**Hand-over after the customer visit: rehabilitation glove for home use**

The customer is a consumer health brand that has its products made under contract. It wants an air-driven soft robotic glove for people whose hand is weak or clenched after a stroke. The glove closes and opens the hand for them; a relative usually puts it on. The first version is the left hand, size M, at 30,000 a year. It sells in the lower middle of the market, so cost matters a good deal.

**Given**
- Hand 160 to 185 mm long and 80 to 95 mm wide. Girths: thumb 67 mm, long fingers 63 mm, little finger 54 mm.
- The brand's pump unit has one air outlet and no electrical line to the hand. It gives +80 kPa, +120 kPa at its highest level, and -60 kPa, at 5 to 10 l/min.
- Its socket has a 6.6 mm bore and takes two bayonet pins of 2.2 mm, 9.4 mm across their tips and 3 mm in from the face. It stands about 1 m away.

**Needed**
- Fingers close to a fist, 80° on the line from knuckle to fingertip, and open to 10° beyond straight. The thumb closes by 50°.
- A full closing stroke within 3 s.
- Each fingertip holds 0.1 kg at 80 kPa, yet never pushes with more than 5 N at 120 kPa.
- The helper can train any digit alone. Any control for this stands a twist of 0.5 N m.
- A clenched hand can be laid in, not threaded in.
- Under 200 g on the arm, hose included.
- About 150,000 strokes: one 20-minute session a day for two years. A worn drive can be replaced without scrapping the glove.
- Indoor use with sweat and wiping. Skin contact to ISO 10993.
- A flat area of at least 45 x 20 mm for the brand's badge.

**Design reasoning**

**What the hand asks of the air**

The hardest holding case is a long finger held out level. From the first bend beyond the hand to the middle of the tip cap is 77.6 mm, so 0.1 kg asks 0.1 × 9.81 × 0.0776 = 0.076 N m. On the thumb and little finger the lever is 60 mm and the torque 0.059 N m. The 5 N limit bounds the drive from above, and a clenched hand must be pulled open as well as pushed shut.

**1. A bellows on the back of each digit**

An inflating flat bladder is cheaper, but vacuum only flattens it. Opening would then need springs, which every closing stroke has to overcome. A corrugated bellows works both ways: pressure lengthens it and vacuum stacks its folds. With a strip under it that hardly stretches, lengthening becomes curling. The palm stays free of hard parts, for a ball or a glass.

**2. Bellows 17 mm across**

- The folds are 17 mm at the crests and 11.8 mm at the troughs, with a 0.4 mm wall. Their mean inside diameter is 13.6 mm, or 145 mm². That gives 11.6 N at 80 kPa and 17.4 N at 120 kPa.
- The axis stands 10.5 mm above the top of the strip's thin lands: 11.6 × 10.5 = 0.122 N m on a straight digit.
- A 13 mm bellows with folds as deep and the same gap beneath has 72 mm² and a lever of 8.5 mm. It gives 0.049 N m at 80 kPa and fails the 0.076 N m.
- Curled round a ball, a digit gets less from the same 80 kPa: an estimated 0.114 N m on a long one and 0.110 N m on a short one. Folds, strip and cloth take 0.033 and 0.045 N m of that, which leaves 0.081 and 0.065 N m.

**3. Curl shared among groups of folds**

Plain necks, held in clips at 17.5 mm pitch, divide the folds into groups. One unbroken bellows would bow away from the finger. Inner groups have four folds and end groups three. In a fist an inner group bends about 28°, which opens it by 0.49 rad × 10.5 mm = 5.1 mm, or 1.3 mm a fold on a moulded pitch of 2.6 mm.

Index, middle and ring finger have six clips; thumb and little finger have four. Two lengths serve all five digits, so there are two bellows moulds and two strip moulds.

The bellows is polyether TPU, 92 Shore A: soft enough to leave torque for the hand, and a polyether stands up to sweat better than a polyester. It is blow moulded in one piece, because no core could be drawn out of the folds.

**4. An anchor strip that is also the hinge**

Each strip is one flat TPU moulding. Its lands are 1 mm thick and 7.3 mm long between the clips' pads. At 28° the strain is 0.5 × 0.49 / 7.3 = 3.4 %. Separate plates sewn to the cloth would leave the cloth to carry the pull, and it stretches. The strip's narrowest land, 14 x 1 mm, carries 17.4 N at 1.2 MPa.

The nylon clips enter the pads from below, and a flange traps them. The ABS tip cap takes the bellows' thrust, so it has a 2 mm back wall, a 2.4 mm floor and two staked studs in line.

**5. A drive that can be changed from the side**

Every seat for a 10 mm neck is a C with lips of 0.8 mm a side. The slots in the base block let the bellows out with its air nipple still fitted. Closed rings would hold better, but the strip would have to be dismantled for each change.

**6. One hose, five hand valves**

The pump has one outlet and no wire to the hand, so electric valves would need a battery on the glove. A distributor feeds five bought quarter-turn valves. They are three-way cocks: a shut one vents its digit through a 1.2 mm hole, and the air leaves by the play round the valve's barrel. A two-way valve would trap the air, and a digit shut off while closed would stay curled, even with the pump off.

- Five in a row at 15.5 mm pitch would span 75 mm, nearly the full width of an 80 mm hand. Four span 59 mm. The thumb's valve sits in its own tube, on the thumb's side of the wrist.
- The 25 mm handles would collide when shut. Every other valve has a longer stem, which leaves 1.5 mm between handles in height, and 0.5 mm between the end of a low handle and the long stem beside it.
- A twist of 0.5 N m puts about 45 N on each of a valve's two stems (500 / (2 × 5.5 mm)). The four finger valves therefore stand in slotted cups on the manifold's base, and the helper steadies the whole box instead of one small valve. The thumb's valve, which only tubes carry, would turn with its handle. It has a slotted cup of its own, with a blade under it, as long as the handle, for the helper's other hand.
- The valves' stems are 5 mm thick. On a 4 mm stem the same twist would put 16 × 500 / (π × 4³) = 40 MPa of shear, about where acetal yields.
- The cover carries a film plate of 55 x 27.5 mm for the badge.

**7. A glove that opens at the palm**

The wrap is 3 mm loop-faced neoprene that closes over the palm as a flap, so the palm and wrist are laid in. The flap and three of the four strap tabs open on the palm side, where the helper can reach them. Each digit has a one-piece back and a fingertip pocket; the long fingers add a band. Pocket and band stand apart, so cloth doesn't bunch in the creases. The price is that each fingertip still has to be slid into its pocket.

**Making it at 30,000 a year**

- Cloth and hook tape: steel-rule dies. The pockets are eased over a fingertip pad and trimmed.
- Strips, clips, caps, blocks, nipples, manifold parts, thumb cup and hose plug: injection moulding. The 26 clips a glove make 780,000 a year.
- Bellows: blow moulding.
- Face plate: die-cut PET film.
- Bought: valves, 4 x 6.4 mm silicone tube, O-ring and two 2.2 x 6.5 mm tapping screws.

**Putting it together**

1. Sew all the cloth while nothing stiff is in the way.
2. Press the clips into each strip from below, then stake on the block and cap.
3. Take steps 3 and 4 digit by digit, from the little finger to the thumb, because the next digit's strip would stand in the way of the bellows. Bond the strip to the cloth with hot-melt film over a warm finger form. No needle goes through a strip.
4. Push the nipple into its bellows, leak-test the pair, and snap it in from the side.
5. Push on the digits' tubes.
6. Weld the distributor's lid and fit its tubes. Lay on the cover and face plate, and push the valves into their tubes.
7. Bring the base up from below and drive the two screws. Set the thumb's valve into its cup and glue it by its two stems, clear of plug and vent. Fit the hose plug and O-ring.
8. Push the valves into the digits' tubes.

For service, the glove is taken off the hand and its cloth folded back to spread the digits. The old bellows then comes out sideways and its tube is pulled off the nipple.

**Check against the brief**

| Target | Verdict |
|---|---|
| 0.1 kg a fingertip at 80 kPa | To be tested. 0.081 against 0.076 N m on a long finger, and the digit's own weight, about 25 g at half the lever, asks 0.010 N m more. But the 0.081 is for a curled digit, whose lever is shorter; one held out level has nearly 0.122 N m. At 120 kPa there is 0.137 N m |
| No more than 5 N | Missed. With only the tip blocked, the thumb and little finger give 17.4 × 10.5 / 60 = 3.0 N. If an object also stops the digit nearer the hand, the lever can fall below 36 mm, and the force then passes 5 N. The pressure in the glove must be limited and the shortest lever lengthened, until no fingertip can pass 5 N. That costs the 0.137 N m above and some curl, so the fist has to be worked out again |
| Fist 80°, 10° beyond straight | To be tested. The estimated range is -30° to 100°. Vacuum pulls a straight digit with about 60 kPa × 145 mm² × 10.5 mm = 0.091 N m; the torque that a clenched finger asks has to be measured against that |
| Thumb 50° | To be tested. It meets the palm strap at about 70° by estimate |
| Stroke within 3 s | To be tested. The bellows hold about 60 cm³ straight and 76 cm³ in a fist: 1.8 × 76 - 0.4 × 60 = 113 cm³ of free air, 1.4 s at 5 l/min, before hose volume and the pump's fall-off |
| Any digit alone | Met, with a valve for each |
| 0.5 N m on a valve | Met, with the manifold held, or the blade of the thumb's cup. The stop lugs see 15 MPa, and the plug's 5 mm stem sees 16 × 500 / (π × 5³) = 20 MPa in shear, half of what makes acetal yield |
| Under 200 g | To be weighed. The budget is 172 g with the first stretch of hose; the further metre adds 19.6 mm² × 1 m × 1.15 g/cm³ = 23 g, which makes 195 g. The four changes still open must fit into the 5 g left |
| 150,000 strokes | To be tested, on the folds first |
| Replaceable drive | To be tested. The base blocks of ring and little finger come within about 3 mm of each other, so the cloth must fold far enough to let a bellows out |
| Hand sizes | To be tried on hands |
| Clenched hand laid in | Missed for the digits: palm and wrist are laid in, but the fingertips are slid into pockets, and the long fingers under bands. Both must open along one side and shut with hook tape, which adds sewing. Where the overlap fits between neighbouring fingers has to be worked out |
| Sweat, wiping and skin contact | To be tested on the chosen cloth |
| Pump socket | Met: 6.4 mm nose in the 6.6 mm bore, pins to size |
| Badge area | Met: open handles cover 3.5 mm of the plate and leave 55 x 24 mm |
| Cost | Not costed |

Two more weak spots stay open. The manifold hangs on its tubes, so a tug on the hose reaches the barbs; the hose must be anchored to the wrap. The open clips can lose a neck that is pushed sideways, by estimate at about 2 N when vented; their lips must reach further round it. Four changes must still be worked out and made before release, and the model has none of them: the limit on fingertip force, pockets and bands that open, the hose's anchor, and the clips' deeper lips.

design.py (build123d, millimetres) builds the pieces and their assembly, and ends with product, the parts list, where each made piece names the folder of its shop programs. Its other words: bodies: what moves as one, the first standing still; joins: how the copies of a body hold; joints: a tree, each at 0 in the pose drawn; stops: copies that meet at the end of a range; cables: drawn only; order: each copy with the way it comes from, and how far; show: about six seconds of the product at work; stands: false if it is held, hung or bolted down; mounted: what a wall, door or bench holds; slings: cloth or cord fast to two bodies; yearly: how many are made in a year; spec: the ratings, loads, sizes and flows of such a product; drives: what moves each axis; tools: tool points with their payload. Part 1 of 2:

FILE: design.py
"""Pneumatic hand rehabilitation glove, left hand, size M.

Air lengthens the bellows on the back of each digit. The anchor strip under it hardly stretches, so the digit curls; vacuum pulls it straight.
The fingers point to -x, the back of the hand faces -y, the thumb is up.
"""

from collections import defaultdict
from math import asin, atan2, ceil, cos, hypot, radians, sin, sqrt, tan

from build123d import *


DRAFT, PIN_DRAFT = 0.7, 0.55

# Actuator. Its frame has x toward the fingertip from the front of the base block, z away from the hand, and z = 0 on the cloth.
LONG, SHORT = 6, 4  # clips on index, middle and ring finger, and on thumb and little finger
PITCH, CLIP_L, FOLDS, END_FOLDS = 17.5, 7, 4, 3
GAP = PITCH - CLIP_L
FOLD_PITCH = GAP / FOLDS
END_GAP = END_FOLDS * FOLD_PITCH
AXIS_H = 11.5
CREST_D, NECK_D, BEAD_D, CREST_R, TROUGH_R = 17, 10, 11.4, 0.75, 0.25
TROUGH_D = 11.8  # a fold is no deeper than it is wide
SKIN, NECK_WALL, WALL_RAMP = 0.4, 0.5, 1  # the bellows' wall in the folds, and its least in necks, inlet and nub
INLET_L, BEAD_L, NUB_L = 7.3, 2.6, 6.5
CLIP_W, CLIP_H, CLIP_R, LIP = 13, 18.5, 1, 0.8
FLANGE_W, FLANGE_T, FOOT_SQUEEZE = 15.4, 1.2, 0.3  # the foot that the strip traps and grips
CAP_L, CAP_TOP, CAP_WALL, CAP_FLOOR = 10, 19, 1.4, 2.4
BLOCK_L, BLOCK_W, BLOCK_TOP, BLOCK_R, WINDOW_BEVEL = 18, 16, 19.5, 1.6, 0.6
SEAT_WALL = 2  # the block's walls, and the cap's wall that holds the nub
STUD_D, STUD_ROOT, STUD_HEAD_D = 3, 0.4, 5.8  # heat-staked flush with the underside of the strip
BLOCK_STUDS, CAP_STUDS = (-4, -14), (2, 8)
STRIP_T, STRIP_W, PAD_W, PAD_TOP, PAD_END, RIM_H, RIM_W = 1, 16, 19, 2.5, 1.6, 3.4, 2.8
TONGUE_W, SEAT_H = 14, 1.9  # the strip's root under the base block, and the height at which block and cap stand
FIT, PLAY = 0.1, 0.2

# Air
TUBE_D, TUBE_BORE, TUBE_HOLE_D = 6.4, 4, 7.6
STEM_D, BARB_D, BARB_TIP_D, BARB_L, BARB_TIP_L, AIR_D = 4.4, 5, 4.2, 6.5, 3, 2  # for tube of 4 mm bore
BARREL_D, BARREL_LOW, BARREL_TOP = 9, -5, 7
VALVE_BARB_X = 6.1  # where a valve's barbs begin, from its axis
PLUG_D, SHANK_D, LUG_H, LUG_W, VENT_D = 5.2, 5, 2.5, 2, 1.2
HANDLE_L, HANDLE_W, HANDLE_T, HUB_D, DISH_D = 25, 4.6, 3, 9.5, 4.6
HANDLE_Z = (8.5, 13)  # every other valve has a long stem, so that its handle turns over its neighbours
VALVE_PITCH, HANDLE_SET = 15.5, (0, 8, 0, 20, 0)
VALVE_YS = [VALVE_PITCH * (1.5 - i) for i in range(4)]
GRIP_D, GRIP_L, GRIP_RIBS, NOSE_D, NOSE_L = 9.4, 12, 4, 6.4, 11  # the hose plug, for a bayonet socket of 6.6 mm bore in the pump unit
RING_BORE, RING_CORD, GROOVE_D, GROOVE_W, GROOVE_X, BAYONET_D, BAYONET_X = 4, 1.5, 4.2, 2.1, GRIP_L + 7.5, 2.2, GRIP_L + 3

# Manifold. It lies on the wrist, carried by its tubes.
# Its frame has x toward the forearm from the row of valves, y toward the thumb, and z = 0 through the tubes.
BOX_X0, BOX_X1, BOX_W, BOX_LOW, BOX_TOP, BOX_WALL, BOX_R, BOX_FRONT_R = 7, 38.5, 59, -7, 7.5, 2.2, 9, 3.2
PLATE_T, PLATE_RIM = 0.5, 1.7
LIP_H, LIP_INSET, LIP_PLAY, COVE_R = 1.2, 1.2, 0.15, 0.6
PORT_Y = 16.5
CUP_D, CUP_TOP, CUP_NECK_W = 12.8, 5.6, 10.4  # each finger valve stands in a cup on the front wall
CUP_BORE, CUP_SLOT_W, CUP_HOLE_D, KEEPER_Z = BARREL_D + 0.3, STEM_D + PLAY, 7.6, BARB_D / 2 + FIT
BLADE_W, BLADE_TOP, BLADE_LOW = 3, -4.2, -15  # under the thumb valve's own cup, and as long as the handle
GALLERY_X0, GALLERY_X1, GALLERY_W, GALLERY_LOW, GALLERY_TOP, GALLERY_WALL, LID_T = 21, 28.6, 53, -4.2, 2.9, 1.4, 1.3
DIRECTOR_H, DIRECTOR_W = 0.3, 0.5  # the lid's welding ridge melts flat, and leaves that much play under the cover's ribs; drawn unmelted
SCREW_D, SCREW_L, SCREW_HEAD_D, SCREW_SEAT, PILOT_D = 2.2, 6.5, 4.2, -1.6, 1.7
SCREW_SPOTS = [(15, VALVE_PITCH), (15, -VALVE_PITCH)]

# Cloth: fabric-faced neoprene
WRAP_T, PANEL_T, CLOTH_T, HOOK_T = 3, 2, 1.5, 1
CUFF_X, SEAM_X, STRAP_W = 58, -20, 16
BAND_X, TAB_X, TAB_Z = CUFF_X - 1 - STRAP_W / 2, 25, 63  # the middles of the cuff strap and of the wrist strap, and where their sewn roots end
TAB_ENDS = (58, 54)  # the heights at which the wrist strap and the cuff strap end on the flap
WEB = Pos(-23, 15) * Rot(Z=-28)  # the plane in which the palm strap passes the thumb
WEB_SPAN = (-17, -2)  # the web strap's edges, from the middle of the fold between thumb and index
PATCH, FLAP_PATCH, PATCH_R = (14, 12), (34, 24), 4  # hook tape
# A stall: half its width, its height, the radii of its back and of its palm side, and the length of its pocket. Inside they are 67, 63 and 54 round.
WIDE, NARROW, SMALL = (12, 21, 6.5, 9.5, 38), (10.5, 21.5, 5.5, 9.5, 33), (9.5, 18, 5.5, 6.5, 33)
SKIRT = 11  # how far the back of a stall comes down the sides
ROOT_SEAM = 2  # a back is sewn on so far ahead of the last clip on the hand, under its pad, where the strip doesn't bend
CLEFT_W, CLEFT_L, CLEFT_NOTCH = 17.5, 24, 9  # the middle finger's back runs on flat toward the index, as far as the cleft
BAND_FROM, BAND_L = -48, 16  # the band under a long finger, from the back of the tip cap
THREAD_D, STITCH, STITCH_W, BINDING_D = 0.4, 1.5, 1.8, 3.8
NOSE_TO, SEAM_SLOPE = 17, 14
POCKET_SEAM = Pos(NOSE_TO, 0, -CLOTH_T) * Rot(Y=-SEAM_SLOPE)  # falls away from the fingertip
NOSE = [(0, 1), (0.2, 0.94), (0.4, 0.8), (0.6, 0.6), (0.8, 0.36), (0.93, 0.18), (1, 0.07)]  # parts of its length and of its height


# ---------------------------------------------------------------- the hand and its digits

def facet(x, y, z, roll, lean=0):
    """A flat of the hand through a point: roll 0 faces the back and 90 the little finger's side; lean turns it toward the wrist."""
    return Pos(x, y, z) * Rot(X=roll) * Rot(Z=lean) * Location(Plane((0, 0, 0), x_dir=(-1, 0, 0), z_dir=(0, -1, 0)))


CROWN = facet(0, -2, 60, 0)
MIDDLE_FACE, RING_FACE = CROWN * Rot(X=2), CROWN * Rot(X=-3)
INDEX_FACE = MIDDLE_FACE * Pos(0, -26.5, 0) * Rot(X=10)
LITTLE_FACE = RING_FACE * Pos(0, 20, 0) * Rot(X=-6)
THUMB_YAW = -11
THUMB_FACE = facet(21, 33, 113, -80) * Rot(Z=THUMB_YAW) * Rot(Y=-18)
EDGE_FACE = facet(0, 20, 20.5, 97, 12)
PALM_FACE = facet(0, 54, 105, 173, 9)  # the palm side, with its flap and strap

# digit: the front of its base block, its clips, how many of them stand on the hand, its stall.
DIGITS = {
    "index": (INDEX_FACE * Pos(5, -12, 0) * Rot(Z=-4), LONG, 2, NARROW),
    "middle": (MIDDLE_FACE * Pos(10, -12, 0) * Rot(Z=-2), LONG, 2, NARROW),
    "ring": (RING_FACE * Pos(7, 11, 0) * Rot(Z=-1), LONG, 2, NARROW),
    "little": (LITTLE_FACE * Pos(10, 11.5, 0) * Rot(Z=5), SHORT, 1, SMALL),
    "thumb": (THUMB_FACE, SHORT, 1, WIDE),
}
MANIFOLD = Pos(42, -14, 60.5) * Rot(X=11) * Rot(Y=2.5) * Rot(Z=-9) * Rot(X=90)
THUMB_VALVE = Location(Plane((68, 21, 115.5), x_dir=(1, -0.16, -0.12), z_dir=(-0.116, -0.95, 0.3)))
HOSE_PLUG = Pos(226, -4, GRIP_D / 2)
LOOP_WAY = [(96, 15, 114), (111, 6, 109), (115, -9, 98), (111, -20, 85), (99, -25, 75)]
HOSE_WAY = [(118, -20, 37), (150, -14, 26), (184, -7, 11)]


def clip_xs(clips):
    """The middles of an actuator's clips."""
    return [END_GAP + CLIP_L / 2 + k * PITCH for k in range(clips)]


def cap_x(clips):
    """The back of its tip cap."""
    return clip_xs(clips)[-1] + CLIP_L / 2 + END_GAP


def knuckle(digit, ahead):
    """So far ahead of the last clip that stands on the hand."""
    base, _, on_hand, _ = DIGITS[digit]
    return base * Pos(X=clip_xs(on_hand)[-1] + ahead)


def fingertip(digit):
    base, clips, _, _ = DIGITS[digit]
    return base * Pos(X=cap_x(clips))


def point(frame, x=0, y=0, z=0):
    return (frame * Pos(x, y, z)).position


def way(frame, x, y, z):
    return (point(frame, x, y, z) - frame.position).normalized()


def on(face, x, z):
    """Flat on a facet of the back or the palm, at that x and z of the glove."""
    normal = way(face, 0, 0, 1)
    y = face.position.Y - (normal.X * (x - face.position.X) + normal.Z * (z - face.position.Z)) / normal.Y
    return face * Pos(point(face.inverse(), x, y, z))


def box(x0, x1, width, z0, z1, frame=Pos(), mode=Mode.ADD):
    with Locations(frame * Pos((x0 + x1) / 2, 0, (z0 + z1) / 2)):
        Box(x1 - x0, width, z1 - z0, mode=mode)


def turned(outline, axis=Axis.X):
    """A solid of revolution from (along, diameter) pairs."""
    with BuildPart(mode=Mode.PRIVATE) as part:
        with BuildSketch(Plane.XY if axis == Axis.X else Plane.ZX):
            Polygon(*[(a, d / 2) for a, d in outline], align=None)
        revolve(axis=axis)
    return part.part


# ---------------------------------------------------------------- bellows
# One blow moulding a digit, about the x axis: inlet, groups of folds with a plain neck in each clip, and a closed nub.

def fold_arcs(x, count, wall):
    """One group from the neck at x: three points on each round trough and crest, outside or so far inside."""
    diameters = [NECK_D, *[CREST_D, TROUGH_D] * (count - 1), CREST_D, NECK_D]
    centres = [d / 2 - CREST_R if k % 2 else d / 2 + TROUGH_R for k, d in enumerate(diameters)]
    rises = [abs(b - a) for a, b in zip(centres, centres[1:])]
    flanks = [0, *(atan2(rise, FOLD_PITCH / 2) + asin((CREST_R + TROUGH_R) / hypot(rise, FOLD_PITCH / 2)) for rise in rises), 0]
    arcs = []
    for k, (centre, before, after) in enumerate(zip(centres, flanks, flanks[1:])):
        r = CREST_R - wall if k % 2 else -TROUGH_R - wall
        arcs.append([(x + k * FOLD_PITCH / 2 + abs(r) * sin(a), centre + r * cos(a)) for a in (-before, (after - before) / 2, after)])
    return arcs


def bellows_form(clips, inside=False, stock=0):
    """The outside of a bellows, or the room in it. The inlet runs on by stock."""
    skin, wall = (SKIN, NECK_WALL) if inside else (0, 0)
    neck, bead, shoulder, end = NECK_D / 2 - wall, BEAD_D / 2 - wall, SEAT_WALL + FIT + wall, cap_x(clips)
    inlet = [(-INLET_L - stock, 0), (-INLET_L - stock, neck), (-SEAT_WALL - BEAD_L - 0.7 + wall / 2, neck), (-SEAT_WALL - BEAD_L + wall / 2, bead),
             (-shoulder - 0.2, bead), (-shoulder, neck), (-WALL_RAMP, neck)]
    nub = [(end + WALL_RAMP, neck), (end + shoulder, neck), (end + shoulder + 0.2, bead), (end + shoulder + 1.4 - wall, bead)]
    necks = [[(x + side * (CLIP_L / 2 - WALL_RAMP), neck) for side in (-1, 1)] for x in clip_xs(clips)]
    groups = [(0, END_FOLDS), *((x + CLIP_L / 2, FOLDS) for x in clip_xs(clips - 1)), (end - END_GAP, END_FOLDS)]
    with BuildPart(mode=Mode.PRIVATE) as form:
        with BuildSketch():
            with BuildLine():
                run = inlet
                for (x, count), following in zip(groups, [*necks, nub]):
                    for arc in fold_arcs(x, count, skin):
                        Polyline(*run, arc[0])
                        ThreePointArc(*arc)
                        run = [arc[-1]]
                    run += following
                Polyline(*run)
                EllipticalCenterArc((nub[-1][0], 0), end + NUB_L - wall - nub[-1][0], bead, start_angle=0, arc_size=90)
                Line((end + NUB_L - wall, 0), inlet[0])
            make_face()
        revolve(axis=Axis.X)
    return form.part


def bellows(clips):
    with BuildPart() as part:
        add(bellows_form(clips))
        add(bellows_form(clips, inside=True, stock=1), mode=Mode.SUBTRACT)
    return part.part


def make_long_bellows():
    return bellows(LONG)


def make_short_bellows():
    return bellows(SHORT)


# ---------------------------------------------------------------- clips, caps and blocks

def mouth(d, reach=10):
    """The seat for a neck or a tube, across x, open toward the thumb's side, with two lips and their lead-in."""
    r, throat = d / 2, d / 2 - LIP
    lip_y = -sqrt(r * r - throat * throat)
    side = [(0, throat), (lip_y - 0.6, throat), (lip_y - 3, r + PLAY), (-reach, r + PLAY)]
    with BuildSketch(mode=Mode.PRIVATE) as seat:
        Circle(r)
        Polygon(*side, *[(y, -z) for y, z in side[::-1]], align=None)
    return Plane.YZ * Pos(0, AXIS_H) * seat.face()


def make_clip():
    with BuildPart() as part:
        with BuildSketch(Plane.YZ) as side:
            Rectangle(CLIP_W, CLIP_H, align=(Align.CENTER, Align.MIN))
            fillet(side.vertices().group_by(Axis.Y)[-1], CLIP_R)
            Rectangle(FLANGE_W, FLANGE_T, align=(Align.CENTER, Align.MIN))
            add(Plane.YZ.to_local_coords(mouth(NECK_D)), mode=Mode.SUBTRACT)
        extrude(amount=CLIP_L / 2, both=True, taper=DRAFT)
        with BuildSketch(Plane.YZ):  # cored foot
            with Locations((0, (AXIS_H - NECK_D / 2) / 2)):
                SlotOverall(CLIP_W - 4, 2.8)
        extrude(amount=CLIP_L / 2, both=True, taper=-DRAFT, mode=Mode.SUBTRACT)
    return part.part


def open_frame(x0, x1, z1, width, wall, back, floor, radius):
    """A box that stands on the strip and is open at both sides."""
    with BuildPart(mode=Mode.PRIVATE) as part:
        with BuildSketch(Plane.XZ), Locations((x0, SEAT_H)):
            RectangleRounded(x1 - x0, z1 - SEAT_H, radius, align=Align.MIN)
        extrude(amount=width / 2, both=True, taper=DRAFT)
        with BuildSketch(Plane.XZ), Locations((x0 + back, SEAT_H + floor)):
            RectangleRounded(x1 - x0 - back - wall, z1 - SEAT_H - wall - floor, 1, align=Align.MIN)
        extrude(amount=width / 2 + 1, both=True, taper=-DRAFT, mode=Mode.SUBTRACT)
    return part.part


def stud_shank(play=0):
    """(height, diameter) from the strip's pocket up to the flared root."""
    return [(STRIP_T, STUD_D + play), (SEAT_H - STUD_ROOT, STUD_D + play), (SEAT_H + FIT, STUD_D + play + 2 * (STUD_ROOT + FIT)), (SEAT_H + FIT, 0)]


def stud(staked):
    """Through the strip, with its head pressed flat or as moulded."""
    if staked:
        return turned([(0, 0), (0, STUD_HEAD_D), (STRIP_T, STUD_HEAD_D), *stud_shank()], Axis.Z)
    tip = STRIP_T - STRIP_T * (STUD_HEAD_D / STUD_D) ** 2 - FIT
    return turned([(tip, 0), (tip, STUD_D - 0.8), (tip + 0.4, STUD_D), *stud_shank()[1:]], Axis.Z)


def tip_cap(staked):
    """It takes the bellows' whole thrust: hence the stout back and floor, and two studs in line."""
    with BuildPart() as part:
        add(open_frame(0, CAP_L, CAP_TOP, CLIP_W, CAP_WALL, SEAT_WALL, CAP_FLOOR, 0.6))
        extrude(Pos(X=-1) * mouth(NECK_D), SEAT_WALL + 2, dir=(1, 0, 0), mode=Mode.SUBTRACT)
        with Locations(*[(x, 0) for x in CAP_STUDS]):
            add(stud(staked))
    return part.part


def base_block(staked):
    """Both walls are slotted, so a bellows goes in and out from the side with its nipple on. The inlet's bead lies behind the front wall."""
    with BuildPart() as part:
        add(open_frame(-BLOCK_L, 0, BLOCK_TOP, BLOCK_W, SEAT_WALL, SEAT_WALL, SEAT_WALL, BLOCK_R))
        chamfer([edge for side in (0, -1) for edge in part.faces().sort_by(Axis.Y)[side].inner_wires()[0].edges()], WINDOW_BEVEL)
        for x, d in ((-SEAT_WALL, NECK_D), (-BLOCK_L, TUBE_HOLE_D)):
            extrude(Pos(X=x - 1) * mouth(d), SEAT_WALL + 2, dir=(1, 0, 0), mode=Mode.SUBTRACT)
        with Locations(*[(x, 0) for x in BLOCK_STUDS]):
            add(stud(staked))
    return part.part


def make_tip_cap():
    return tip_cap(staked=True)


def make_base_block():
    return base_block(staked=True)


def barb(start, end=None):
    """(along, diameter) from a barb's root to its tip."""
    end = end or start + BARB_L
    return [(start, STEM_D), (end - BARB_TIP_L, STEM_D), (end - BARB_TIP_L, BARB_D), (end - BARB_TIP_L + 0.5, BARB_D), (end, BARB_TIP_D)]


def air_way(start, end, d=AIR_D):
    """A moulded bore along x, which widens toward its end."""
    return turned([(start, 0), (start, d), (end, d + 2 * abs(end - start) * tan(radians(PIN_DRAFT))), (end, 0)])


NIPPLE_RIB_D, NIPPLE_RIBS, NIPPLE_FLANGE_T, NIPPLE_GRIP_L = 7.2, 2, 1.2, BLOCK_L - INLET_L - BARB_L
NIPPLE_PLUG_L, NIPPLE_CORE_D, NIPPLE_GRIP = INLET_L - SEAT_WALL - 1, 5.6, 0.6  # the plug is so much larger than the inlet's bore


def ribs(length, count, d, groove_d):
    """(along, diameter) of a ribbed grip."""
    rib = length / (2 * count - 1)
    return [(rib * (k + end), groove_d if k % 2 else d) for k in range(2 * count - 1) for end in (0, 1)]


def make_nipple():
    """The inlet is stretched over its plug up to the flange. The plug's barb fills the inlet's bead, and locks the two together."""
    seat_d, ridge_d, ridge_x = NECK_D - 2 * NECK_WALL + NIPPLE_GRIP, BEAD_D - 2 * NECK_WALL + PLAY, SEAT_WALL + BEAD_L - INLET_L - NECK_WALL / 2
    plug = [(-NIPPLE_PLUG_L, 0), (-NIPPLE_PLUG_L, seat_d - 1), (ridge_x - 0.3, ridge_d), (ridge_x, ridge_d), (ridge_x + 0.3, seat_d), (0, seat_d)]
    grip = [(NIPPLE_FLANGE_T + x, d) for x, d in ribs(NIPPLE_GRIP_L - NIPPLE_FLANGE_T, NIPPLE_RIBS, NIPPLE_RIB_D, NIPPLE_RIB_D - 1.2)]
    end = NIPPLE_GRIP_L + BARB_L
    with BuildPart() as part:
        add(turned([*plug, (0, NECK_D), (NIPPLE_FLANGE_T, NECK_D), *grip, *barb(NIPPLE_GRIP_L), (end, 0)]))
        add([air_way(0, -NIPPLE_PLUG_L, NIPPLE_CORE_D), air_way(0, end)], mode=Mode.SUBTRACT)
    return part.part


# ---------------------------------------------------------------- anchor strips
# One flat moulding a digit. Its thin lands bend, and each pad between them traps the foot of a clip.

def stud_holes(xs):
    """Holes for studs, and one pocket under the strip for their heads."""
    with BuildPart(mode=Mode.PRIVATE) as holes:
        with BuildSketch(), Locations((sum(xs) / len(xs), 0)):
            SlotOverall(max(xs) - min(xs) + STUD_HEAD_D + 2 * PLAY + FIT, STUD_HEAD_D + 2 * PLAY)
        extrude(amount=STRIP_T)
        with Locations(*[(x, 0) for x in xs]):
            add(turned([(STRIP_T, 0), *stud_shank(PLAY)], Axis.Z))
    return holes.part


def flange_room():
    """Under a pad, for the flange of a clip's foot."""
    with BuildPart(mode=Mode.PRIVATE) as room:
        box(-CLIP_L / 2 - FIT, CLIP_L / 2 + FIT, FLANGE_W + PLAY, 0, FLANGE_T)
    return room.part


def pad(length, floor=0):
    """The raised socket round a foot of that length, about its middle."""
    with BuildPart(mode=Mode.PRIVATE) as part:
        with BuildSketch():
            RectangleRounded(length + 2 * PAD_END, PAD_W, 1.5)
        extrude(amount=PAD_TOP)
        with BuildSketch(Plane.XY.offset(PAD_TOP)), GridLocations(0, CLIP_W + RIM_W, 1, 2):
            RectangleRounded(length + 2, RIM_W - PLAY, 1)
        extrude(amount=RIM_H - PAD_TOP)
        fillet(part.edges().group_by(Axis.Z)[-1], 0.7)
        box(-length / 2, length / 2, CLIP_W - FOOT_SQUEEZE, floor, RIM_H, mode=Mode.SUBTRACT)
    return part.part


def strip(clips):
    end = cap_x(clips)
    edge = [(-BLOCK_L, TONGUE_W / 2), (0, TONGUE_W / 2), (END_GAP, STRIP_W / 2), (end, STRIP_W / 2)]
    with BuildPart() as part:
        with BuildSketch():
            Polygon(*[(x, -y) for x, y in edge], *edge[::-1], align=None)
        extrude(amount=STRIP_T)
        box(-BLOCK_L, 0, TONGUE_W, STRIP_T, SEAT_H)
        with Locations(*[(x, 0) for x in clip_xs(clips)]):
            add(pad(CLIP_L))
            add(flange_room(), mode=Mode.SUBTRACT)
        with Locations((end + CAP_L / 2, 0)):
            add(pad(CAP_L, SEAT_H))
        add([stud_holes(BLOCK_STUDS), stud_holes([end + x for x in CAP_STUDS])], mode=Mode.SUBTRACT)
    return part.part


def make_long_strip():
    return strip(LONG)


def make_short_strip():
    return strip(SHORT)


# ---------------------------------------------------------------- hand valves

# Stock three-way plug cocks. The digit's tube is on the -x side; when shut, the plug joins it to the vent

def make_valve_body():
    with BuildPart() as part:
        add(turned([(BARREL_LOW, 0), (BARREL_LOW, BARREL_D - 1), (BARREL_LOW + 0.5, BARREL_D), (BARREL_TOP, BARREL_D), (BARREL_TOP, 0)], Axis.Z))
        with PolarLocations(0, 2):
            add(turned([(0, 0), *barb(0, VALVE_BARB_X + BARB_L), (VALVE_BARB_X + BARB_L, 0)]))
        Cylinder(AIR_D / 2, 2 * (VALVE_BARB_X + BARB_L), rotation=(0, 90, 0), mode=Mode.SUBTRACT)
        Cylinder(PLUG_D / 2, 2 * BARREL_TOP, mode=Mode.SUBTRACT)
        with Locations((0, BARREL_D / 2)):  # the vent
            Cylinder(VENT_D / 2, BARREL_D, rotation=(90, 0, 0), mode=Mode.SUBTRACT)
        with PolarLocations(0, 2), Locations((LUG_W / 2, -LUG_W / 2, BARREL_TOP - LUG_H)):  # the quarter turn between open and shut
            Box(BARREL_D, BARREL_D, LUG_H, align=(Align.MAX, Align.MIN, Align.MIN), mode=Mode.SUBTRACT)
    return part.part


def valve_plug(handle_z):
    head, top = BARREL_LOW - FIT, handle_z + HANDLE_T
    with BuildPart() as part:
        with BuildSketch(Plane.XY.offset(handle_z)) as plan:
            Polygon((0, HANDLE_W / 2 + 0.3), (-HANDLE_L / 2, HANDLE_W / 2 - 0.3), (-HANDLE_L / 2, 0.3 - HANDLE_W / 2), (0, -HANDLE_W / 2 - 0.3),
                    (HANDLE_L / 2, 0.3 - HANDLE_W / 2), (HANDLE_L / 2, HANDLE_W / 2 - 0.3), align=None)
            fillet([v for v in plan.vertices() if abs(v.X) > HUB_D], 1.3)
            Circle(HUB_D / 2)
            fillet([v for v in plan.vertices() if abs(v.X) < HUB_D / 2 and abs(v.Y) > 1], 3)
        extrude(amount=HANDLE_T)
        fillet(part.edges().group_by(Axis.Z)[-1], 0.7)
        add(turned([(head - 1, 0), (head - 1, BARREL_D - 2), (head, BARREL_D - 2), (head, PLUG_D), (BARREL_TOP, PLUG_D), (BARREL_TOP + 0.6, SHANK_D),
                    (handle_z, SHANK_D), (handle_z, 0)], Axis.Z))
        box(-BARREL_D / 2, BARREL_D / 2, LUG_W, BARREL_TOP - LUG_H + FIT, BARREL_TOP)
        add(turned([(top - 2.2, 0), (top - 2.2, DISH_D - 1.8), (top - 1.4, DISH_D - 0.2), (top, DISH_D), (top, 0)], Axis.Z), mode=Mode.SUBTRACT)
        Cylinder(AIR_D / 2, 2 * PLUG_D, rotation=(0, 90, 0), mode=Mode.SUBTRACT)
        with Locations((0, -PLUG_D / 2)):  # the third way, which meets the digit's tube when shut
            Cylinder(VENT_D / 2, PLUG_D, rotation=(90, 0, 0), mode=Mode.SUBTRACT)
    return part.part


def make_valve_plug():
    return valve_plug(HANDLE_Z[0])


def make_tall_valve_plug():
    return valve_plug(HANDLE_Z[1])


def make_hose_plug():
    grip, (x0, x1) = ribs(GRIP_L, GRIP_RIBS, GRIP_D, GRIP_D - 1.6), (GROOVE_X + side * GROOVE_W / 2 for side in (-1, 1))
    nose = [(GRIP_L, NOSE_D), (x0, NOSE_D), (x0, GROOVE_D), (x1, GROOVE_D), (x1, NOSE_D), (GRIP_L + NOSE_L - 1, NOSE_D), (GRIP_L + NOSE_L, NOSE_D - 1)]
    with BuildPart() as part:
        add(turned([(-BARB_L, 0), *[(-x, d) for x, d in barb(0)[::-1]], *grip, *nose, (GRIP_L + NOSE_L, 0)]))
        with Locations((BAYONET_X, 0)):
            Cylinder(BAYONET_D / 2, GRIP_D, rotation=(90, 0, 0))
        add([air_way(GRIP_L / 2, end) for end in (-BARB_L, GRIP_L + NOSE_L)], mode=Mode.SUBTRACT)
    return part.part


def make_o_ring():
    with BuildPart() as part:
        Torus((RING_BORE + RING_CORD) / 2, RING_CORD / 2)
    return part.part


# ---------------------------------------------------------------- manifold

def box_plan(inset=0):
    with BuildSketch(mode=Mode.PRIVATE) as plan:
        with Locations(((BOX_X0 + BOX_X1) / 2, 0)):
            Rectangle(BOX_X1 - BOX_X0 - 2 * inset, BOX_W - 2 * inset)
        fillet(plan.vertices().group_by(Axis.X)[-1], BOX_R - inset)
        fillet(plan.vertices().group_by(Axis.X)[0], BOX_FRONT_R - inset)
    return plan.face()


def tube_hole(x0, x1, d=TUBE_HOLE_D):
    return turned([(x0, 0), (x0, d), (x1, d), (x1, 0)])


def tube_ways():
    """Where the tubes pass the front wall, and where the rear wall steadies the stems of the two ports."""
    return ([Pos(Y=y) * tube_hole(CUP_D / 2 - FIT, BOX_X0 + BOX_WALL + 1) for y in VALVE_YS]
            + [Pos(Y=y) * tube_hole(BOX_X1 - BOX_WALL - 1, BOX_X1 + 20, STEM_D + 2 * PLAY) for y in (PORT_Y, -PORT_Y)])


def post(z0, z1, d, draft=DRAFT):
    """Drafted from its root at z0."""
    return turned([(z0, 0), (z0, d), (z1, d - 2 * abs(z1 - z0) * tan(radians(draft))), (z1, 0)], Axis.Z)


def cup_room():
    """A valve's barrel stands on the ledge, and its two stems lie in the slots, which take the torque of its handle."""
    flare = (CUP_TOP + 1) * tan(radians(DRAFT))
    with BuildPart(mode=Mode.PRIVATE) as room:
        add(turned([(BOX_LOW - 1, 0), (BOX_LOW - 1, CUP_HOLE_D - PLAY), (BARREL_LOW, CUP_HOLE_D), (BARREL_LOW, CUP_BORE),
                    (CUP_TOP - 0.4, CUP_BORE + 4 * flare), (CUP_TOP + 0.4, CUP_BORE + 1.6), (CUP_TOP + 0.4, 0)], Axis.Z))
        with BuildSketch(Plane.YZ):
            Circle(CUP_SLOT_W / 2)
            Polygon((-CUP_SLOT_W / 2, 0), (CUP_SLOT_W / 2, 0), (CUP_SLOT_W / 2 + flare, CUP_TOP + 1), (-CUP_SLOT_W / 2 - flare, CUP_TOP + 1), align=None)
        extrude(amount=BOX_X0, both=True)
    return room.part


def make_thumb_cup():
    """For the thumb's valve, with a blade that the helper's other hand holds."""
    with BuildPart() as part:
        with BuildSketch(Plane.XY.offset(BLADE_TOP)):
            RectangleRounded(HANDLE_L, BLADE_W, 1)
        extrude(amount=BLADE_LOW - BLADE_TOP, taper=1)
        fillet(part.edges().group_by(Axis.Z)[0], 0.5)
        add(post(BOX_LOW, CUP_TOP, CUP_D, 1))
        add(cup_room(), mode=Mode.SUBTRACT)
    return part.part


def make_manifold_base():
    floor = BOX_LOW + BOX_WALL
    with BuildPart() as part:
        extrude(box_plan(), -BOX_LOW, dir=(0, 0, -1), taper=1)
        fillet(part.edges().group_by(Axis.Z)[0], 1.2)
        with BuildSketch(), Locations(*[(0, y) for y in VALVE_YS]):
            Rectangle(BOX_X0 + BOX_WALL, CUP_NECK_W, align=(Align.MIN, Align.CENTER))
        extrude(amount=BOX_LOW, taper=1)
        with Locations(*[(0, y) for y in VALVE_YS]):
            add([post(0, end, CUP_D, 1) for end in (BOX_LOW, CUP_TOP)])
            add(cup_room(), mode=Mode.SUBTRACT)
        extrude(box_plan(BOX_WALL), -floor, dir=(0, 0, -1), taper=1, mode=Mode.SUBTRACT)
        fillet(part.edges().filter_by_position(Axis.Z, floor - FIT, floor + FIT), COVE_R)
        extrude(box_plan(LIP_INSET - LIP_PLAY), LIP_H + PLAY, dir=(0, 0, -1), mode=Mode.SUBTRACT)
        with Locations(*SCREW_SPOTS):
            add(post(floor, 0, SCREW_HEAD_D + 3))
            add(post(BOX_LOW, SCREW_SEAT, SCREW_HEAD_D + 0.6), mode=Mode.SUBTRACT)
            Hole(SCREW_D / 2 + PLAY)
        for y in (PORT_Y, -PORT_Y):  # the distributor's cradles
            box(GALLERY_X0 - 1.5, GALLERY_X1 + 1.5, 1.1, floor, GALLERY_LOW + 1.4, Pos(Y=y / 1.5))
        box(GALLERY_X0 - PLAY, GALLERY_X1 + PLAY, GALLERY_W, GALLERY_LOW, 0, mode=Mode.SUBTRACT)
        add(tube_ways(), mode=Mode.SUBTRACT)
    return part.part


def make_manifold_cover():
    roof = BOX_TOP - PLATE_T - BOX_WALL
    with BuildPart() as part:
        extrude(box_plan(), BOX_TOP, dir=(0, 0, 1), taper=1)
        fillet(part.edges().group_by(Axis.Z)[-1], 0.9)
        extrude(box_plan(LIP_INSET), LIP_H, dir=(0, 0, -1))
        extrude(Pos(Z=-LIP_H) * box_plan(BOX_WALL), roof + LIP_H, dir=(0, 0, 1), taper=1, mode=Mode.SUBTRACT)
        fillet(part.edges().filter_by_position(Axis.Z, roof - FIT, roof + FIT), COVE_R)
        extrude(Pos(Z=BOX_TOP) * box_plan(PLATE_RIM), PLATE_T, dir=(0, 0, -1), mode=Mode.SUBTRACT)
        with Locations(*SCREW_SPOTS):
            add(post(roof, 0, 2.2 * SCREW_D))
            Cylinder(PILOT_D / 2, 2 * (roof + 0.7), mode=Mode.SUBTRACT)
        for y in (PORT_Y, -PORT_Y):  # ribs that hold the distributor down
            box(GALLERY_X0, GALLERY_X1, 1.1, GALLERY_TOP + DIRECTOR_H + LID_T, roof, Pos(Y=y / 1.5))
        for y in VALVE_YS:  # keepers that shut each cup's rear slot above the valve's stem
            box(CUP_BORE / 2 + 0.3, BOX_X0 + 1, CUP_SLOT_W - 2 * PLAY, KEEPER_Z, CUP_TOP, Pos(Y=y))
        for tube_way in tube_ways():
            add(tube_way, mode=Mode.SUBTRACT)
            span = tube_way.bounding_box()
            box(span.min.X, span.max.X, span.size.Y, -LIP_H, 0, Pos(Y=span.center().Y), Mode.SUBTRACT)
    return part.part


def make_face_plate():
    with BuildPart() as part:
        extrude(box_plan(PLATE_RIM + FIT + PLAY), PLATE_T, dir=(0, 0, 1))
    return part.part


def gallery_plan(inset=0):
    with BuildSketch(mode=Mode.PRIVATE) as plan:
        with Locations(((GALLERY_X0 + GALLERY_X1) / 2, 0)):
            RectangleRounded(GALLERY_X1 - GALLERY_X0 - 2 * inset, GALLERY_W - 2 * inset, 1 if inset else 0.8)
    return plan.face()


PORT_X = BOX_X1
OUTLET_STEM, PORT_STEM = GALLERY_WALL, PORT_X - GALLERY_X1 + GALLERY_WALL
OUTLETS = [Pos(GALLERY_X0, y) * Rot(Z=180) for y in VALVE_YS]
PORTS = [Pos(PORT_X, y) for y in (PORT_Y, -PORT_Y)]


def gallery_room():
    with BuildPart(mode=Mode.PRIVATE) as room:
        extrude(Pos(Z=GALLERY_TOP) * gallery_plan(GALLERY_WALL - FIT), GALLERY_TOP - GALLERY_LOW - GALLERY_WALL, dir=(0, 0, -1), taper=DRAFT)
        fillet(room.edges().group_by(Axis.Z)[0], COVE_R)
    return room.part


def make_distributor():
    with BuildPart() as part:
        extrude(gallery_plan(), GALLERY_TOP, dir=(0, 0, 1), taper=DRAFT)
        extrude(gallery_plan(), -GALLERY_LOW, dir=(0, 0, -1), taper=DRAFT)
        for frames, stem in ((OUTLETS, OUTLET_STEM), (PORTS, PORT_STEM)):
            with Locations(*frames):
                add(turned([(-stem, 0), *barb(-stem, BARB_L), (BARB_L, 0)]))
                add(air_way(-stem - 1, BARB_L), mode=Mode.SUBTRACT)
        add(gallery_room(), mode=Mode.SUBTRACT)
    return part.part


def make_distributor_lid():
    with BuildPart() as part:
        extrude(gallery_plan(), LID_T, dir=(0, 0, 1))
        extrude(gallery_plan((GALLERY_WALL - DIRECTOR_W) / 2) - gallery_plan((GALLERY_WALL + DIRECTOR_W) / 2), DIRECTOR_H, dir=(0, 0, -1))
        extrude(gallery_plan(GALLERY_WALL + FIT / 2), 0.8, dir=(0, 0, -1))
    return part.part


def make_screw():
    with BuildPart() as part:
        add(turned([(-SCREW_L, 0), (-SCREW_L, 0.4), (1.76 - SCREW_L, SCREW_D), (0, SCREW_D), (0, SCREW_HEAD_D), (1.06, SCREW_HEAD_D), (1.83, 2.8),
                    (1.83, 0)], Axis.Z))
        with Locations((0, 0, 1.83)), PolarLocations(0, 2, angular_range=180):
            Box(2.2, 0.5, 2, mode=Mode.SUBTRACT)
    return part.part


# ---------------------------------------------------------------- tubes

TUBE_BACK = 0.4


def tube_end(length):
    """The end of a tube, stretched over a barb whose root is at x = 0."""
    crest = BARB_L - BARB_TIP_L
    bore = [(TUBE_BACK, STEM_D - FIT), (crest - 0.6, STEM_D - FIT), (crest, BARB_D - FIT), (crest + 0.5, BARB_D - FIT), (BARB_L, BARB_TIP_D - FIT),
            (length, TUBE_BORE)]
    skin = [(TUBE_BACK, TUBE_D), (crest - 2, TUBE_D), (crest, TUBE_D + 0.6), (crest + 1, TUBE_D + 0.6), (BARB_L - 0.5, TUBE_D), (length, TUBE_D)]
    return turned(bore + skin[::-1])


def knee(a, out, b, into):
    """Where two arcs meet that lead from a to b in the easiest S."""
    chord, bent = b - a, 2 * (1 - out.dot(into))
    run = chord.dot(out + into)
    return (a + b + (out - into) * ((run * run + bent * chord.dot(chord)) ** 0.5 - run) / bent) / 2


def run_of_tube(path):
    with BuildPart(mode=Mode.PRIVATE) as part:
        with BuildSketch(Plane(path @ 0, z_dir=path % 0)):
            Circle(TUBE_D / 2)
            Circle(TUBE_BORE / 2, mode=Mode.SUBTRACT)
        sweep(path=path, is_frenet=True)
    return part.part


def tube(start, end, through=()):
    """From the barb at start to the one at end, in the frame of the first."""
    end, free = start.inverse() * end, BARB_L + FIT
    a, out, b, into = Vector(free, 0, 0), Vector(1, 0, 0), point(end, free), way(end, -1, 0, 0)
    if through:
        paths = [Spline(a, *[point(start.inverse(), *p) for p in through], b, tangents=[out, into], tangent_scalars=[1, 1])]
    else:
        paths = [TangentArc(p, knee(a, out, b, into), tangent=t) for p, t in ((a, out), (b, -into))]
    with BuildPart() as part:
        add([tube_end(free), *map(run_of_tube, paths), end * tube_end(free)])
    return part.part


VALVES = dict(zip(DIGITS, [*(MANIFOLD * Pos(Y=y) for y in VALVE_YS), THUMB_VALVE]))
NIPPLE = Pos(-INLET_L, 0, AXIS_H) * Rot(Z=180)


def digit_tube_start(digit):
    return DIGITS[digit][0] * NIPPLE * Pos(X=NIPPLE_GRIP_L)


def digit_tube(digit):
    return tube(digit_tube_start(digit), VALVES[digit] * Rot(Z=180) * Pos(X=VALVE_BARB_X))


def make_index_tube():
    return digit_tube("index")


def make_middle_tube():
    return digit_tube("middle")


def make_ring_tube():
    return digit_tube("ring")


def make_little_tube():
    return digit_tube("little")


def make_thumb_tube():
    return digit_tube("thumb")


def make_thumb_loop():
    return tube(THUMB_VALVE * Pos(X=VALVE_BARB_X), MANIFOLD * PORTS[0], LOOP_WAY)


def make_hose():  # a metre more runs to the pump unit
    return tube(MANIFOLD * PORTS[1], HOSE_PLUG * Rot(Z=180), HOSE_WAY)


def make_short_tube():
    half = (GALLERY_X0 - VALVE_BARB_X) / 2
    with BuildPart() as part:
        add(tube_end(half))
        mirror(about=Plane.YZ.offset(half))
    return part.part


# ---------------------------------------------------------------- cloth of the hand

def cut_line(corners, close=True):
    """Through corners (x, y, radius)."""
    radii = [c[2] if len(c) > 2 else 0 for c in corners]
    with BuildLine(mode=Mode.PRIVATE) as line:
        FilletPolyline(*[c[:2] for c in corners], radius=radii if close else radii[1:-1], close=close)
    return line.wire()


class Drape:
    """Flat cloth laid over the facets of the hand, with a rolled fold between each two.
    The first facet gives the flat its x and y; z = 0 is the cloth's outside."""

    def __init__(self, facets, radii, thickness):
        self.thickness, self.frames, self.folds = thickness, [facets[0]], []
        for following, radius in zip(facets[1:], radii):
            there = self.frames[-1].inverse() * following
            normal = way(there, 0, 0, 1)
            onward, angle = Vector(normal.X, normal.Y).normalized(), normal.get_angle(Vector(0, 0, 1))
            start = onward * (normal.dot(there.position) / normal.dot(onward) - radius * tan(radians(angle / 2)))
            fold = (Location(Plane(start, x_dir=onward, z_dir=(0, 0, 1))), angle, radius, radians(angle) * (radius - thickness / 2))
            self.folds.append(fold)
            self.frames.append(self.frames[-1] * self.rolled(fold, 1))

    @staticmethod
    def rolled(fold, part):
        line, angle, radius, allowance = fold
        return line * Pos(Z=-radius) * Rot(Y=angle * part) * Pos(-allowance * part, 0, radius) * line.inverse()

    def flat(self, k, spot):
        """Where a point on facet k lies in the flat."""
        p = point(self.frames[k].inverse(), *spot)
        return p.X, p.Y

    def spot(self, x, y, z=0):
        """Where a point of the flat lies on the hand."""
        for frame, fold in zip(self.frames, self.folds):
            part = point(fold[0].inverse(), x, y).X / fold[3]
            if part < 1:
                return point(frame * self.rolled(fold, max(part, 0)), x, y, z)
        return point(self.frames[-1], x, y, z)

    def at_fold(self, k, x, beyond=0, along=Axis.X):
        """The point of the flat at that x of the glove, so far beyond the middle of fold k."""
        line, allowance = self.folds[k][0], self.folds[k][3]
        a, b = (point(self.frames[k] * line, 0, v).dot(along.direction) for v in (0, 1))
        p = point(line, allowance / 2 + beyond, (x - a) / (b - a))
        return p.X, p.Y

    def lay(self, corners):
        """The cloth cut to corners (x, y, radius) of the flat."""
        rest, zones = Face(cut_line(corners)), []
        for frame, fold in zip(self.frames, self.folds):
            line, allowance = fold[0], fold[3]
            sheet = line.inverse() * rest
            zones.append(Solid.extrude(frame * line * split(sheet, Plane.YZ, Keep.BOTTOM, mode=Mode.PRIVATE).face(), way(frame, 0, 0, -1) * self.thickness))
            stops = sorted({0, allowance, *(round(v.X, 4) for v in sheet.vertices() if 0.01 < v.X < allowance - 0.01)})
            for u0, u1 in zip(stops, stops[1:]):
                sections = []
                for u in (u0 + (u1 - u0) * k / 4 for k in range(5)):
                    ruling = Axis((min(max(u, u0 + 1e-4), u1 - 1e-4), 0, 0), (0, 1, 0))
                    ends = sorted(p.Y for edge in sheet.edges() for p in edge.find_intersection_points(ruling))
                    section = Wire.make_polygon([(u, ends[0], 0), (u, ends[-1], 0), (u, ends[-1], -self.thickness), (u, ends[0], -self.thickness)])
                    sections.append(frame * self.rolled(fold, u / allowance) * line * section)
                zones.append(Solid.make_loft(sections))
            rest = line * split(sheet, Plane.YZ.offset(allowance), Keep.TOP, mode=Mode.PRIVATE).face()
        zones.append(Solid.extrude(self.frames[-1] * rest, way(self.frames[-1], 0, 0, -1) * self.thickness))
        with BuildPart() as part:
            add(zones[0].fuse(*zones[1:], glue=True, tol=1e-3))
        return part.part


def raised(facets, by):
    return [f * Pos(Z=by) for f in facets]


FLAP_FACE = PALM_FACE * Pos(Z=HOOK_T + WRAP_T)
AROUND = [PALM_FACE, THUMB_FACE, INDEX_FACE, MIDDLE_FACE, RING_FACE, LITTLE_FACE, EDGE_FACE, FLAP_FACE]
AROUND_R = [12, 8, 11, 20, 14, 7, 15]


def wrap_pattern():
    """Black loop-faced wrap: from the palm round the thumb's side and the back, and over the palm again as a flap.
    Its outline starts with the edge that is bound."""
    d = Drape(AROUND, AROUND_R, WRAP_T)
    thumb = [d.flat(1, point(knuckle("thumb", ROOT_SEAM), 0, y)) for y in (STRIP_W / 2, -STRIP_W / 2)]
    flap = [d.at_fold(5, SEAM_X), (*d.at_fold(6, SEAM_X + 8, -18), 6), (*d.at_fold(6, 10, 22), 20),
            (*d.flat(7, (14, 50, 84)), 16), (*d.flat(7, (CUFF_X, 45, 84)), 16)]
    palm = [(*d.flat(0, (CUFF_X, 40, 50)), 5), (*d.flat(0, (4, 45, 46)), 8), d.at_fold(0, thumb_x() - 2, -14), thumb[1]]
    front = [thumb[0], d.at_fold(1, thumb_x() + 2, -15), d.at_fold(1, SEAM_X, -6), *[d.at_fold(k, SEAM_X) for k in (2, 3, 4)]]
    little = [d.flat(5, point(knuckle("little", ROOT_SEAM), 0, side * (SMALL[0] - 3))) for side in (-1, 1)]
    return d, flap + [d.at_fold(k, CUFF_X) for k in range(6, -1, -1)] + palm + front + little


def thumb_x():
    return knuckle("thumb", ROOT_SEAM).position.X


def knuckle_pattern():
    """Blue back panel, from the wrap to the backs of the three long fingers. Its outline ends with the seam to the wrap."""
    d = Drape(AROUND[2:5], AROUND_R[2:4], PANEL_T)
    end = lambda k, digit, y: d.flat(k, point(knuckle(digit, ROOT_SEAM), 0, y))
    half = NARROW[0]
    front = [(*end(0, "index", -half), 2), end(0, "index", half - 2), end(1, "middle", -half), end(1, "middle", half), end(2, "ring", -half),
             (*end(2, "ring", half - 1), 2)]
    return d, front + [d.at_fold(1, SEAM_X, 20.5), *[d.at_fold(k, SEAM_X) for k in (1, 0)], d.at_fold(0, SEAM_X, -26)]


def strap_pattern(facets, radii, x, root_z, end_z):
    """A straight strap at x, from its root on the back of the hand to its hook tab on the flap."""
    d = Drape(raised([*facets, FLAP_FACE * Pos(Z=HOOK_T)], CLOTH_T), [r + CLOTH_T for r in radii], CLOTH_T)
    end = lambda k, face, z, s: (*d.flat(k, on(face, x + s * STRAP_W / 2, z).position), 5)
    side = lambda s: [end(0, facets[0], root_z, s), *[d.at_fold(k, x + s * STRAP_W / 2) for k in range(len(radii))], end(-1, FLAP_FACE, end_z, s)]
    return d, side(-1) + side(1)[::-1]


def wrist_strap_pattern():
    """Blue strap round the little finger's side."""
    return strap_pattern(AROUND[4:7], AROUND_R[4:], TAB_X, TAB_Z, TAB_ENDS[0])


def cuff_strap_pattern():
    """Blue strap round the thumb's side, which shuts the flap."""
    return strap_pattern(AROUND[3:0:-1], [AROUND_R[2], AROUND_R[1], AROUND_R[0] + 1], BAND_X, TAB_Z, TAB_ENDS[1])


def web_drape(lift):
    return Drape(raised([THUMB_FACE, INDEX_FACE * Pos(Z=HOOK_T)], lift), [AROUND_R[1] + lift], CLOTH_T)


def web_strap_pattern():
    """Blue strap between thumb and index, with its broad tab."""
    d = web_drape(CLOTH_T)
    tab = CUFF_X - STRAP_W - 1.5
    return d, [d.at_fold(0, SEAM_X, WEB_SPAN[0]), d.at_fold(0, SEAM_X, WEB_SPAN[1]), (*d.at_fold(0, -2, WEB_SPAN[1]), 10), (*d.at_fold(0, 21, 7), 5),
               (*d.at_fold(0, 24, 24), 5), (*d.at_fold(0, tab, 22), 9), (*d.at_fold(0, tab, -11), 4), d.at_fold(0, 0, WEB_SPAN[0])]


def palm_drape(lift=0):
    """Round the thumb's web, and back over the palm to the flap."""
    crest = web_drape(2 * CLOTH_T)
    top = crest.frames[0] * Pos(*crest.at_fold(0, SEAM_X, sum(WEB_SPAN) / 2)) * Rot(Z=-THUMB_YAW)
    return top, Drape(raised([top, WEB * Rot(Y=-90), FLAP_FACE * Pos(Z=HOOK_T + CLOTH_T)], lift), [5 + lift, 9 + lift], CLOTH_T)


def palm_edge(top, drape, s):
    """An edge of the palm strap as far as the palm, s = 1 or -1; a larger s lies further out."""
    return [(*drape.flat(0, point(top, -10, s * (STRAP_W / 2 - 1))), 2), drape.flat(1, point(WEB, 0, 7 - s * 5.5, 105 - s * 4)),
            drape.flat(1, point(WEB, 0, 28 - s * 4, 86 - s * 7))]


def palm_strap_pattern():
    """The other half of the web strap."""
    top, d = palm_drape()
    side = lambda s: [*palm_edge(top, d, s), d.flat(2, (12, 58, 73 - s * 8)), (*d.flat(2, (34, 52, 69 - s * 8)), 7)]
    return d, side(1) + side(-1)[::-1]


def web_pad_pattern():
    """A second, wider layer that pads the palm strap in the thumb's web."""
    top, d = palm_drape(CLOTH_T)
    d.frames, d.folds = d.frames[:2], d.folds[:1]
    return d, palm_edge(top, d, 1.2) + palm_edge(top, d, -1.2)[::-1]


def laid(pattern):
    drape, corners = pattern
    return drape.lay(corners)


def make_wrap():
    return laid(wrap_pattern())


def make_knuckle_panel():
    return laid(knuckle_pattern())


def make_wrist_strap():
    return laid(wrist_strap_pattern())

def make_cuff_strap():
    return laid(cuff_strap_pattern())


def make_web_strap():
    return laid(web_strap_pattern())


def make_palm_strap():
    return laid(palm_strap_pattern())


def make_web_pad():
    return laid(web_pad_pattern())


def patch(length, width):
    with BuildPart() as part:
        with BuildSketch():
            RectangleRounded(length, width, PATCH_R)
        extrude(amount=HOOK_T)
    return part.part


def make_hook_patch():
    return patch(*PATCH)


def make_flap_patch():
    return patch(*FLAP_PATCH)


# ---------------------------------------------------------------- cloth of the digits
# A stall is one back from knuckle to tip, a pocket under its end and, on the long fingers, one band. Band and pocket stand apart on the palm side,
# so the cloth doesn't bunch in the finger's creases. Their frame is the tip cap's.

def stall_sides(size, middle):
    """A stall's two sides, with its back or its palm side between them."""
    return [Pos(Y=size[0]) * Rot(X=-90), middle, Pos(Y=-size[0]) * Rot(X=90)]


def nose_length(size):
    """Over which the seam rises round the shoulder of the back."""
    return (size[2] - CLOTH_T) / tan(radians(SEAM_SLOPE))


def back_pattern(digit, cleft=False):
    """The drape of a back and its outline, and the outline with the flat web that closes a cleft."""
    size = DIGITS[digit][3]
    d = Drape(stall_sides(size, Pos()), [size[2]] * 2, CLOTH_T)
    root, flat, shoulder = point(fingertip(digit).inverse() * knuckle(digit, ROOT_SEAM)).X, size[0] - size[2], d.folds[0][3]
    hem, hem_x = flat + shoulder + SKIRT - size[2], NOSE_TO - (SKIRT - CLOTH_T) / tan(radians(SEAM_SLOPE))
    edge = [(root, hem, 2), (hem_x, hem, 0), (NOSE_TO - nose_length(size), flat + shoulder, 0), (NOSE_TO, flat + 0.3 * shoulder, 2.5)]
    across = lambda corners, side: [(x, d.flat(1, (0, 0, 0))[1] + side * s, r) for x, s, r in corners]
    if not cleft:
        outline = across(edge, -1) + across(edge, 1)[::-1]
        return d, outline, outline
    notch, waist = root + CLEFT_L + CLEFT_NOTCH, flat - 1.5
    wing = across(edge, 1) + across([(notch, waist, 1), (notch, hem, 4), *edge[1:]], -1)[::-1]
    return d, wing + across([(root, waist, 0)], -1), wing + across([(root + CLEFT_L, waist, 1), (root + CLEFT_L, CLEFT_W, 3), (root, CLEFT_W, 0)], -1)


def back(digit, cleft=False):
    drape, draped, whole = back_pattern(digit, cleft)
    with BuildPart() as part:
        add(drape.lay(draped))
        if cleft:
            extrude(drape.frames[1] * (Face(cut_line(whole)) - Face(cut_line(draped))), CLOTH_T, dir=(0, 0, -1))
    return part.part


def make_finger_back():
    return back("index")


def make_middle_back():
    return back("middle", cleft=True)


def make_little_back():
    return back("little")


def make_thumb_back():
    return back("thumb")


def band_pattern():
    half, height, _, palm_r, _ = NARROW
    d = Drape(stall_sides(NARROW, Pos(Z=-height) * Rot(X=180)), [palm_r] * 2, CLOTH_T)
    ends = [(BAND_FROM, 0), (BAND_FROM + BAND_L, 0), (BAND_FROM + BAND_L, 2), (BAND_FROM, 2)]
    return d, [d.flat(k, (x, half * (1 - k), -SKIRT)) for x, k in ends]


def make_finger_band():
    return laid(band_pattern())


def nose_rows(size, wall=0):
    """(x, half its width, bottom, radius) of a nose that rises to the nail."""
    half, height, back_r, palm_r, _ = size
    length = nose_length(size)
    return [(NOSE_TO - length + (length - 1.2 * wall) * along, half - back_r + (back_r - wall) * sqrt(1 - along ** 2),
             -CLOTH_T - (height - CLOTH_T - wall) * high, (palm_r - wall) * high) for along, high in NOSE]


def nose(size, wall=0):
    """The end of a finger with the cloth on it, or so far inside, in the frame of the pocket's seam."""
    with BuildPart(mode=Mode.PRIVATE) as part:
        for x, half, bottom, radius in nose_rows(size, wall):
            with BuildSketch(Plane.YZ.offset(x)) as section:
                Rectangle(2 * half, -bottom, align=(Align.CENTER, Align.MAX))
                fillet(section.vertices().group_by(Axis.Y)[0], radius)
        loft()
        extrude(part.faces().sort_by(Axis.X)[0], 2 * PITCH)
    return POCKET_SEAM.inverse() * part.part


def pocket(size):
    with BuildPart() as part:
        add(nose(size))
        add(nose(size, CLOTH_T), mode=Mode.SUBTRACT)
        split(bisect_by=Plane.XY, keep=Keep.BOTTOM)
        split(bisect_by=Plane.YZ.offset(-size[-1]))
    return part.part


def make_wide_pocket():
    return pocket(WIDE)


def make_narrow_pocket():
    return pocket(NARROW)


def make_small_pocket():
    return pocket(SMALL)


# ---------------------------------------------------------------- where each copy lies

PLACES = defaultdict(list)


def copy(piece, place):
    PLACES[piece].append(place)
    return f"{piece}-{len(PLACES[piece])}"


def copies(piece, shape):
    return [place * shape for place in PLACES[piece]]


STALLS = {WIDE: "Wide", NARROW: "Narrow", SMALL: "Small"}
BACKS = {"index": "Finger back", "middle": "Middle back", "ring": "Finger back", "little": "Little back", "thumb": "Thumb back"}
PARTS, AIR = {}, {}
for digit, (base, clips, _, stall) in DIGITS.items():
    size, end = "Long" if clips == LONG else "Short", fingertip(digit)
    PARTS[digit] = dict(block=copy("Base block", base), strip=copy(f"{size} strip", base), bellows=copy(f"{size} bellows", base * Pos(Z=AXIS_H)),
                        nipple=copy("Nipple", base * NIPPLE), clips=[copy("Clip", base * Pos(X=x)) for x in clip_xs(clips)], cap=copy("Tip cap", end),
                        back=copy(BACKS[digit], end), pocket=copy(f"{STALLS[stall]} pocket", end * POCKET_SEAM),
                        bands=[copy("Finger band", end)] if clips == LONG else [])
for k, ((digit, valve), turn) in enumerate(zip(VALVES.items(), HANDLE_SET)):
    AIR[digit] = dict(body=copy("Clear valve body" if digit == "thumb" else "Valve body", valve),
                      plug=copy("Tall valve plug" if k % 2 else "Valve plug", valve * Rot(Z=-turn)),
                      tube=copy(f"{digit.title()} tube", digit_tube_start(digit)), turn=turn)
    if digit != "thumb":
        AIR[digit]["feed"] = copy("Short tube", valve * Pos(X=VALVE_BARB_X))

# The straps' roots are sewn on, under the tubes. What is undone at each use lies on the palm side, where a helper's fingers reach it.
STRAP_ROOTS = [on(RING_FACE, TAB_X, TAB_Z - 7), on(MIDDLE_FACE, BAND_X, TAB_Z + 7)]
TABS = [("Wrist strap-1", on(FLAP_FACE, TAB_X, TAB_ENDS[0] - 7)), ("Cuff strap-1", on(FLAP_FACE, BAND_X, TAB_ENDS[1] + 7)),
        ("Web strap-1", on(INDEX_FACE, 31.5, 94)), ("Palm strap-1", on(FLAP_FACE, 25, 71))]
HOOKS = [(copy("Hook patch", place), strap, place) for strap, place in TABS]
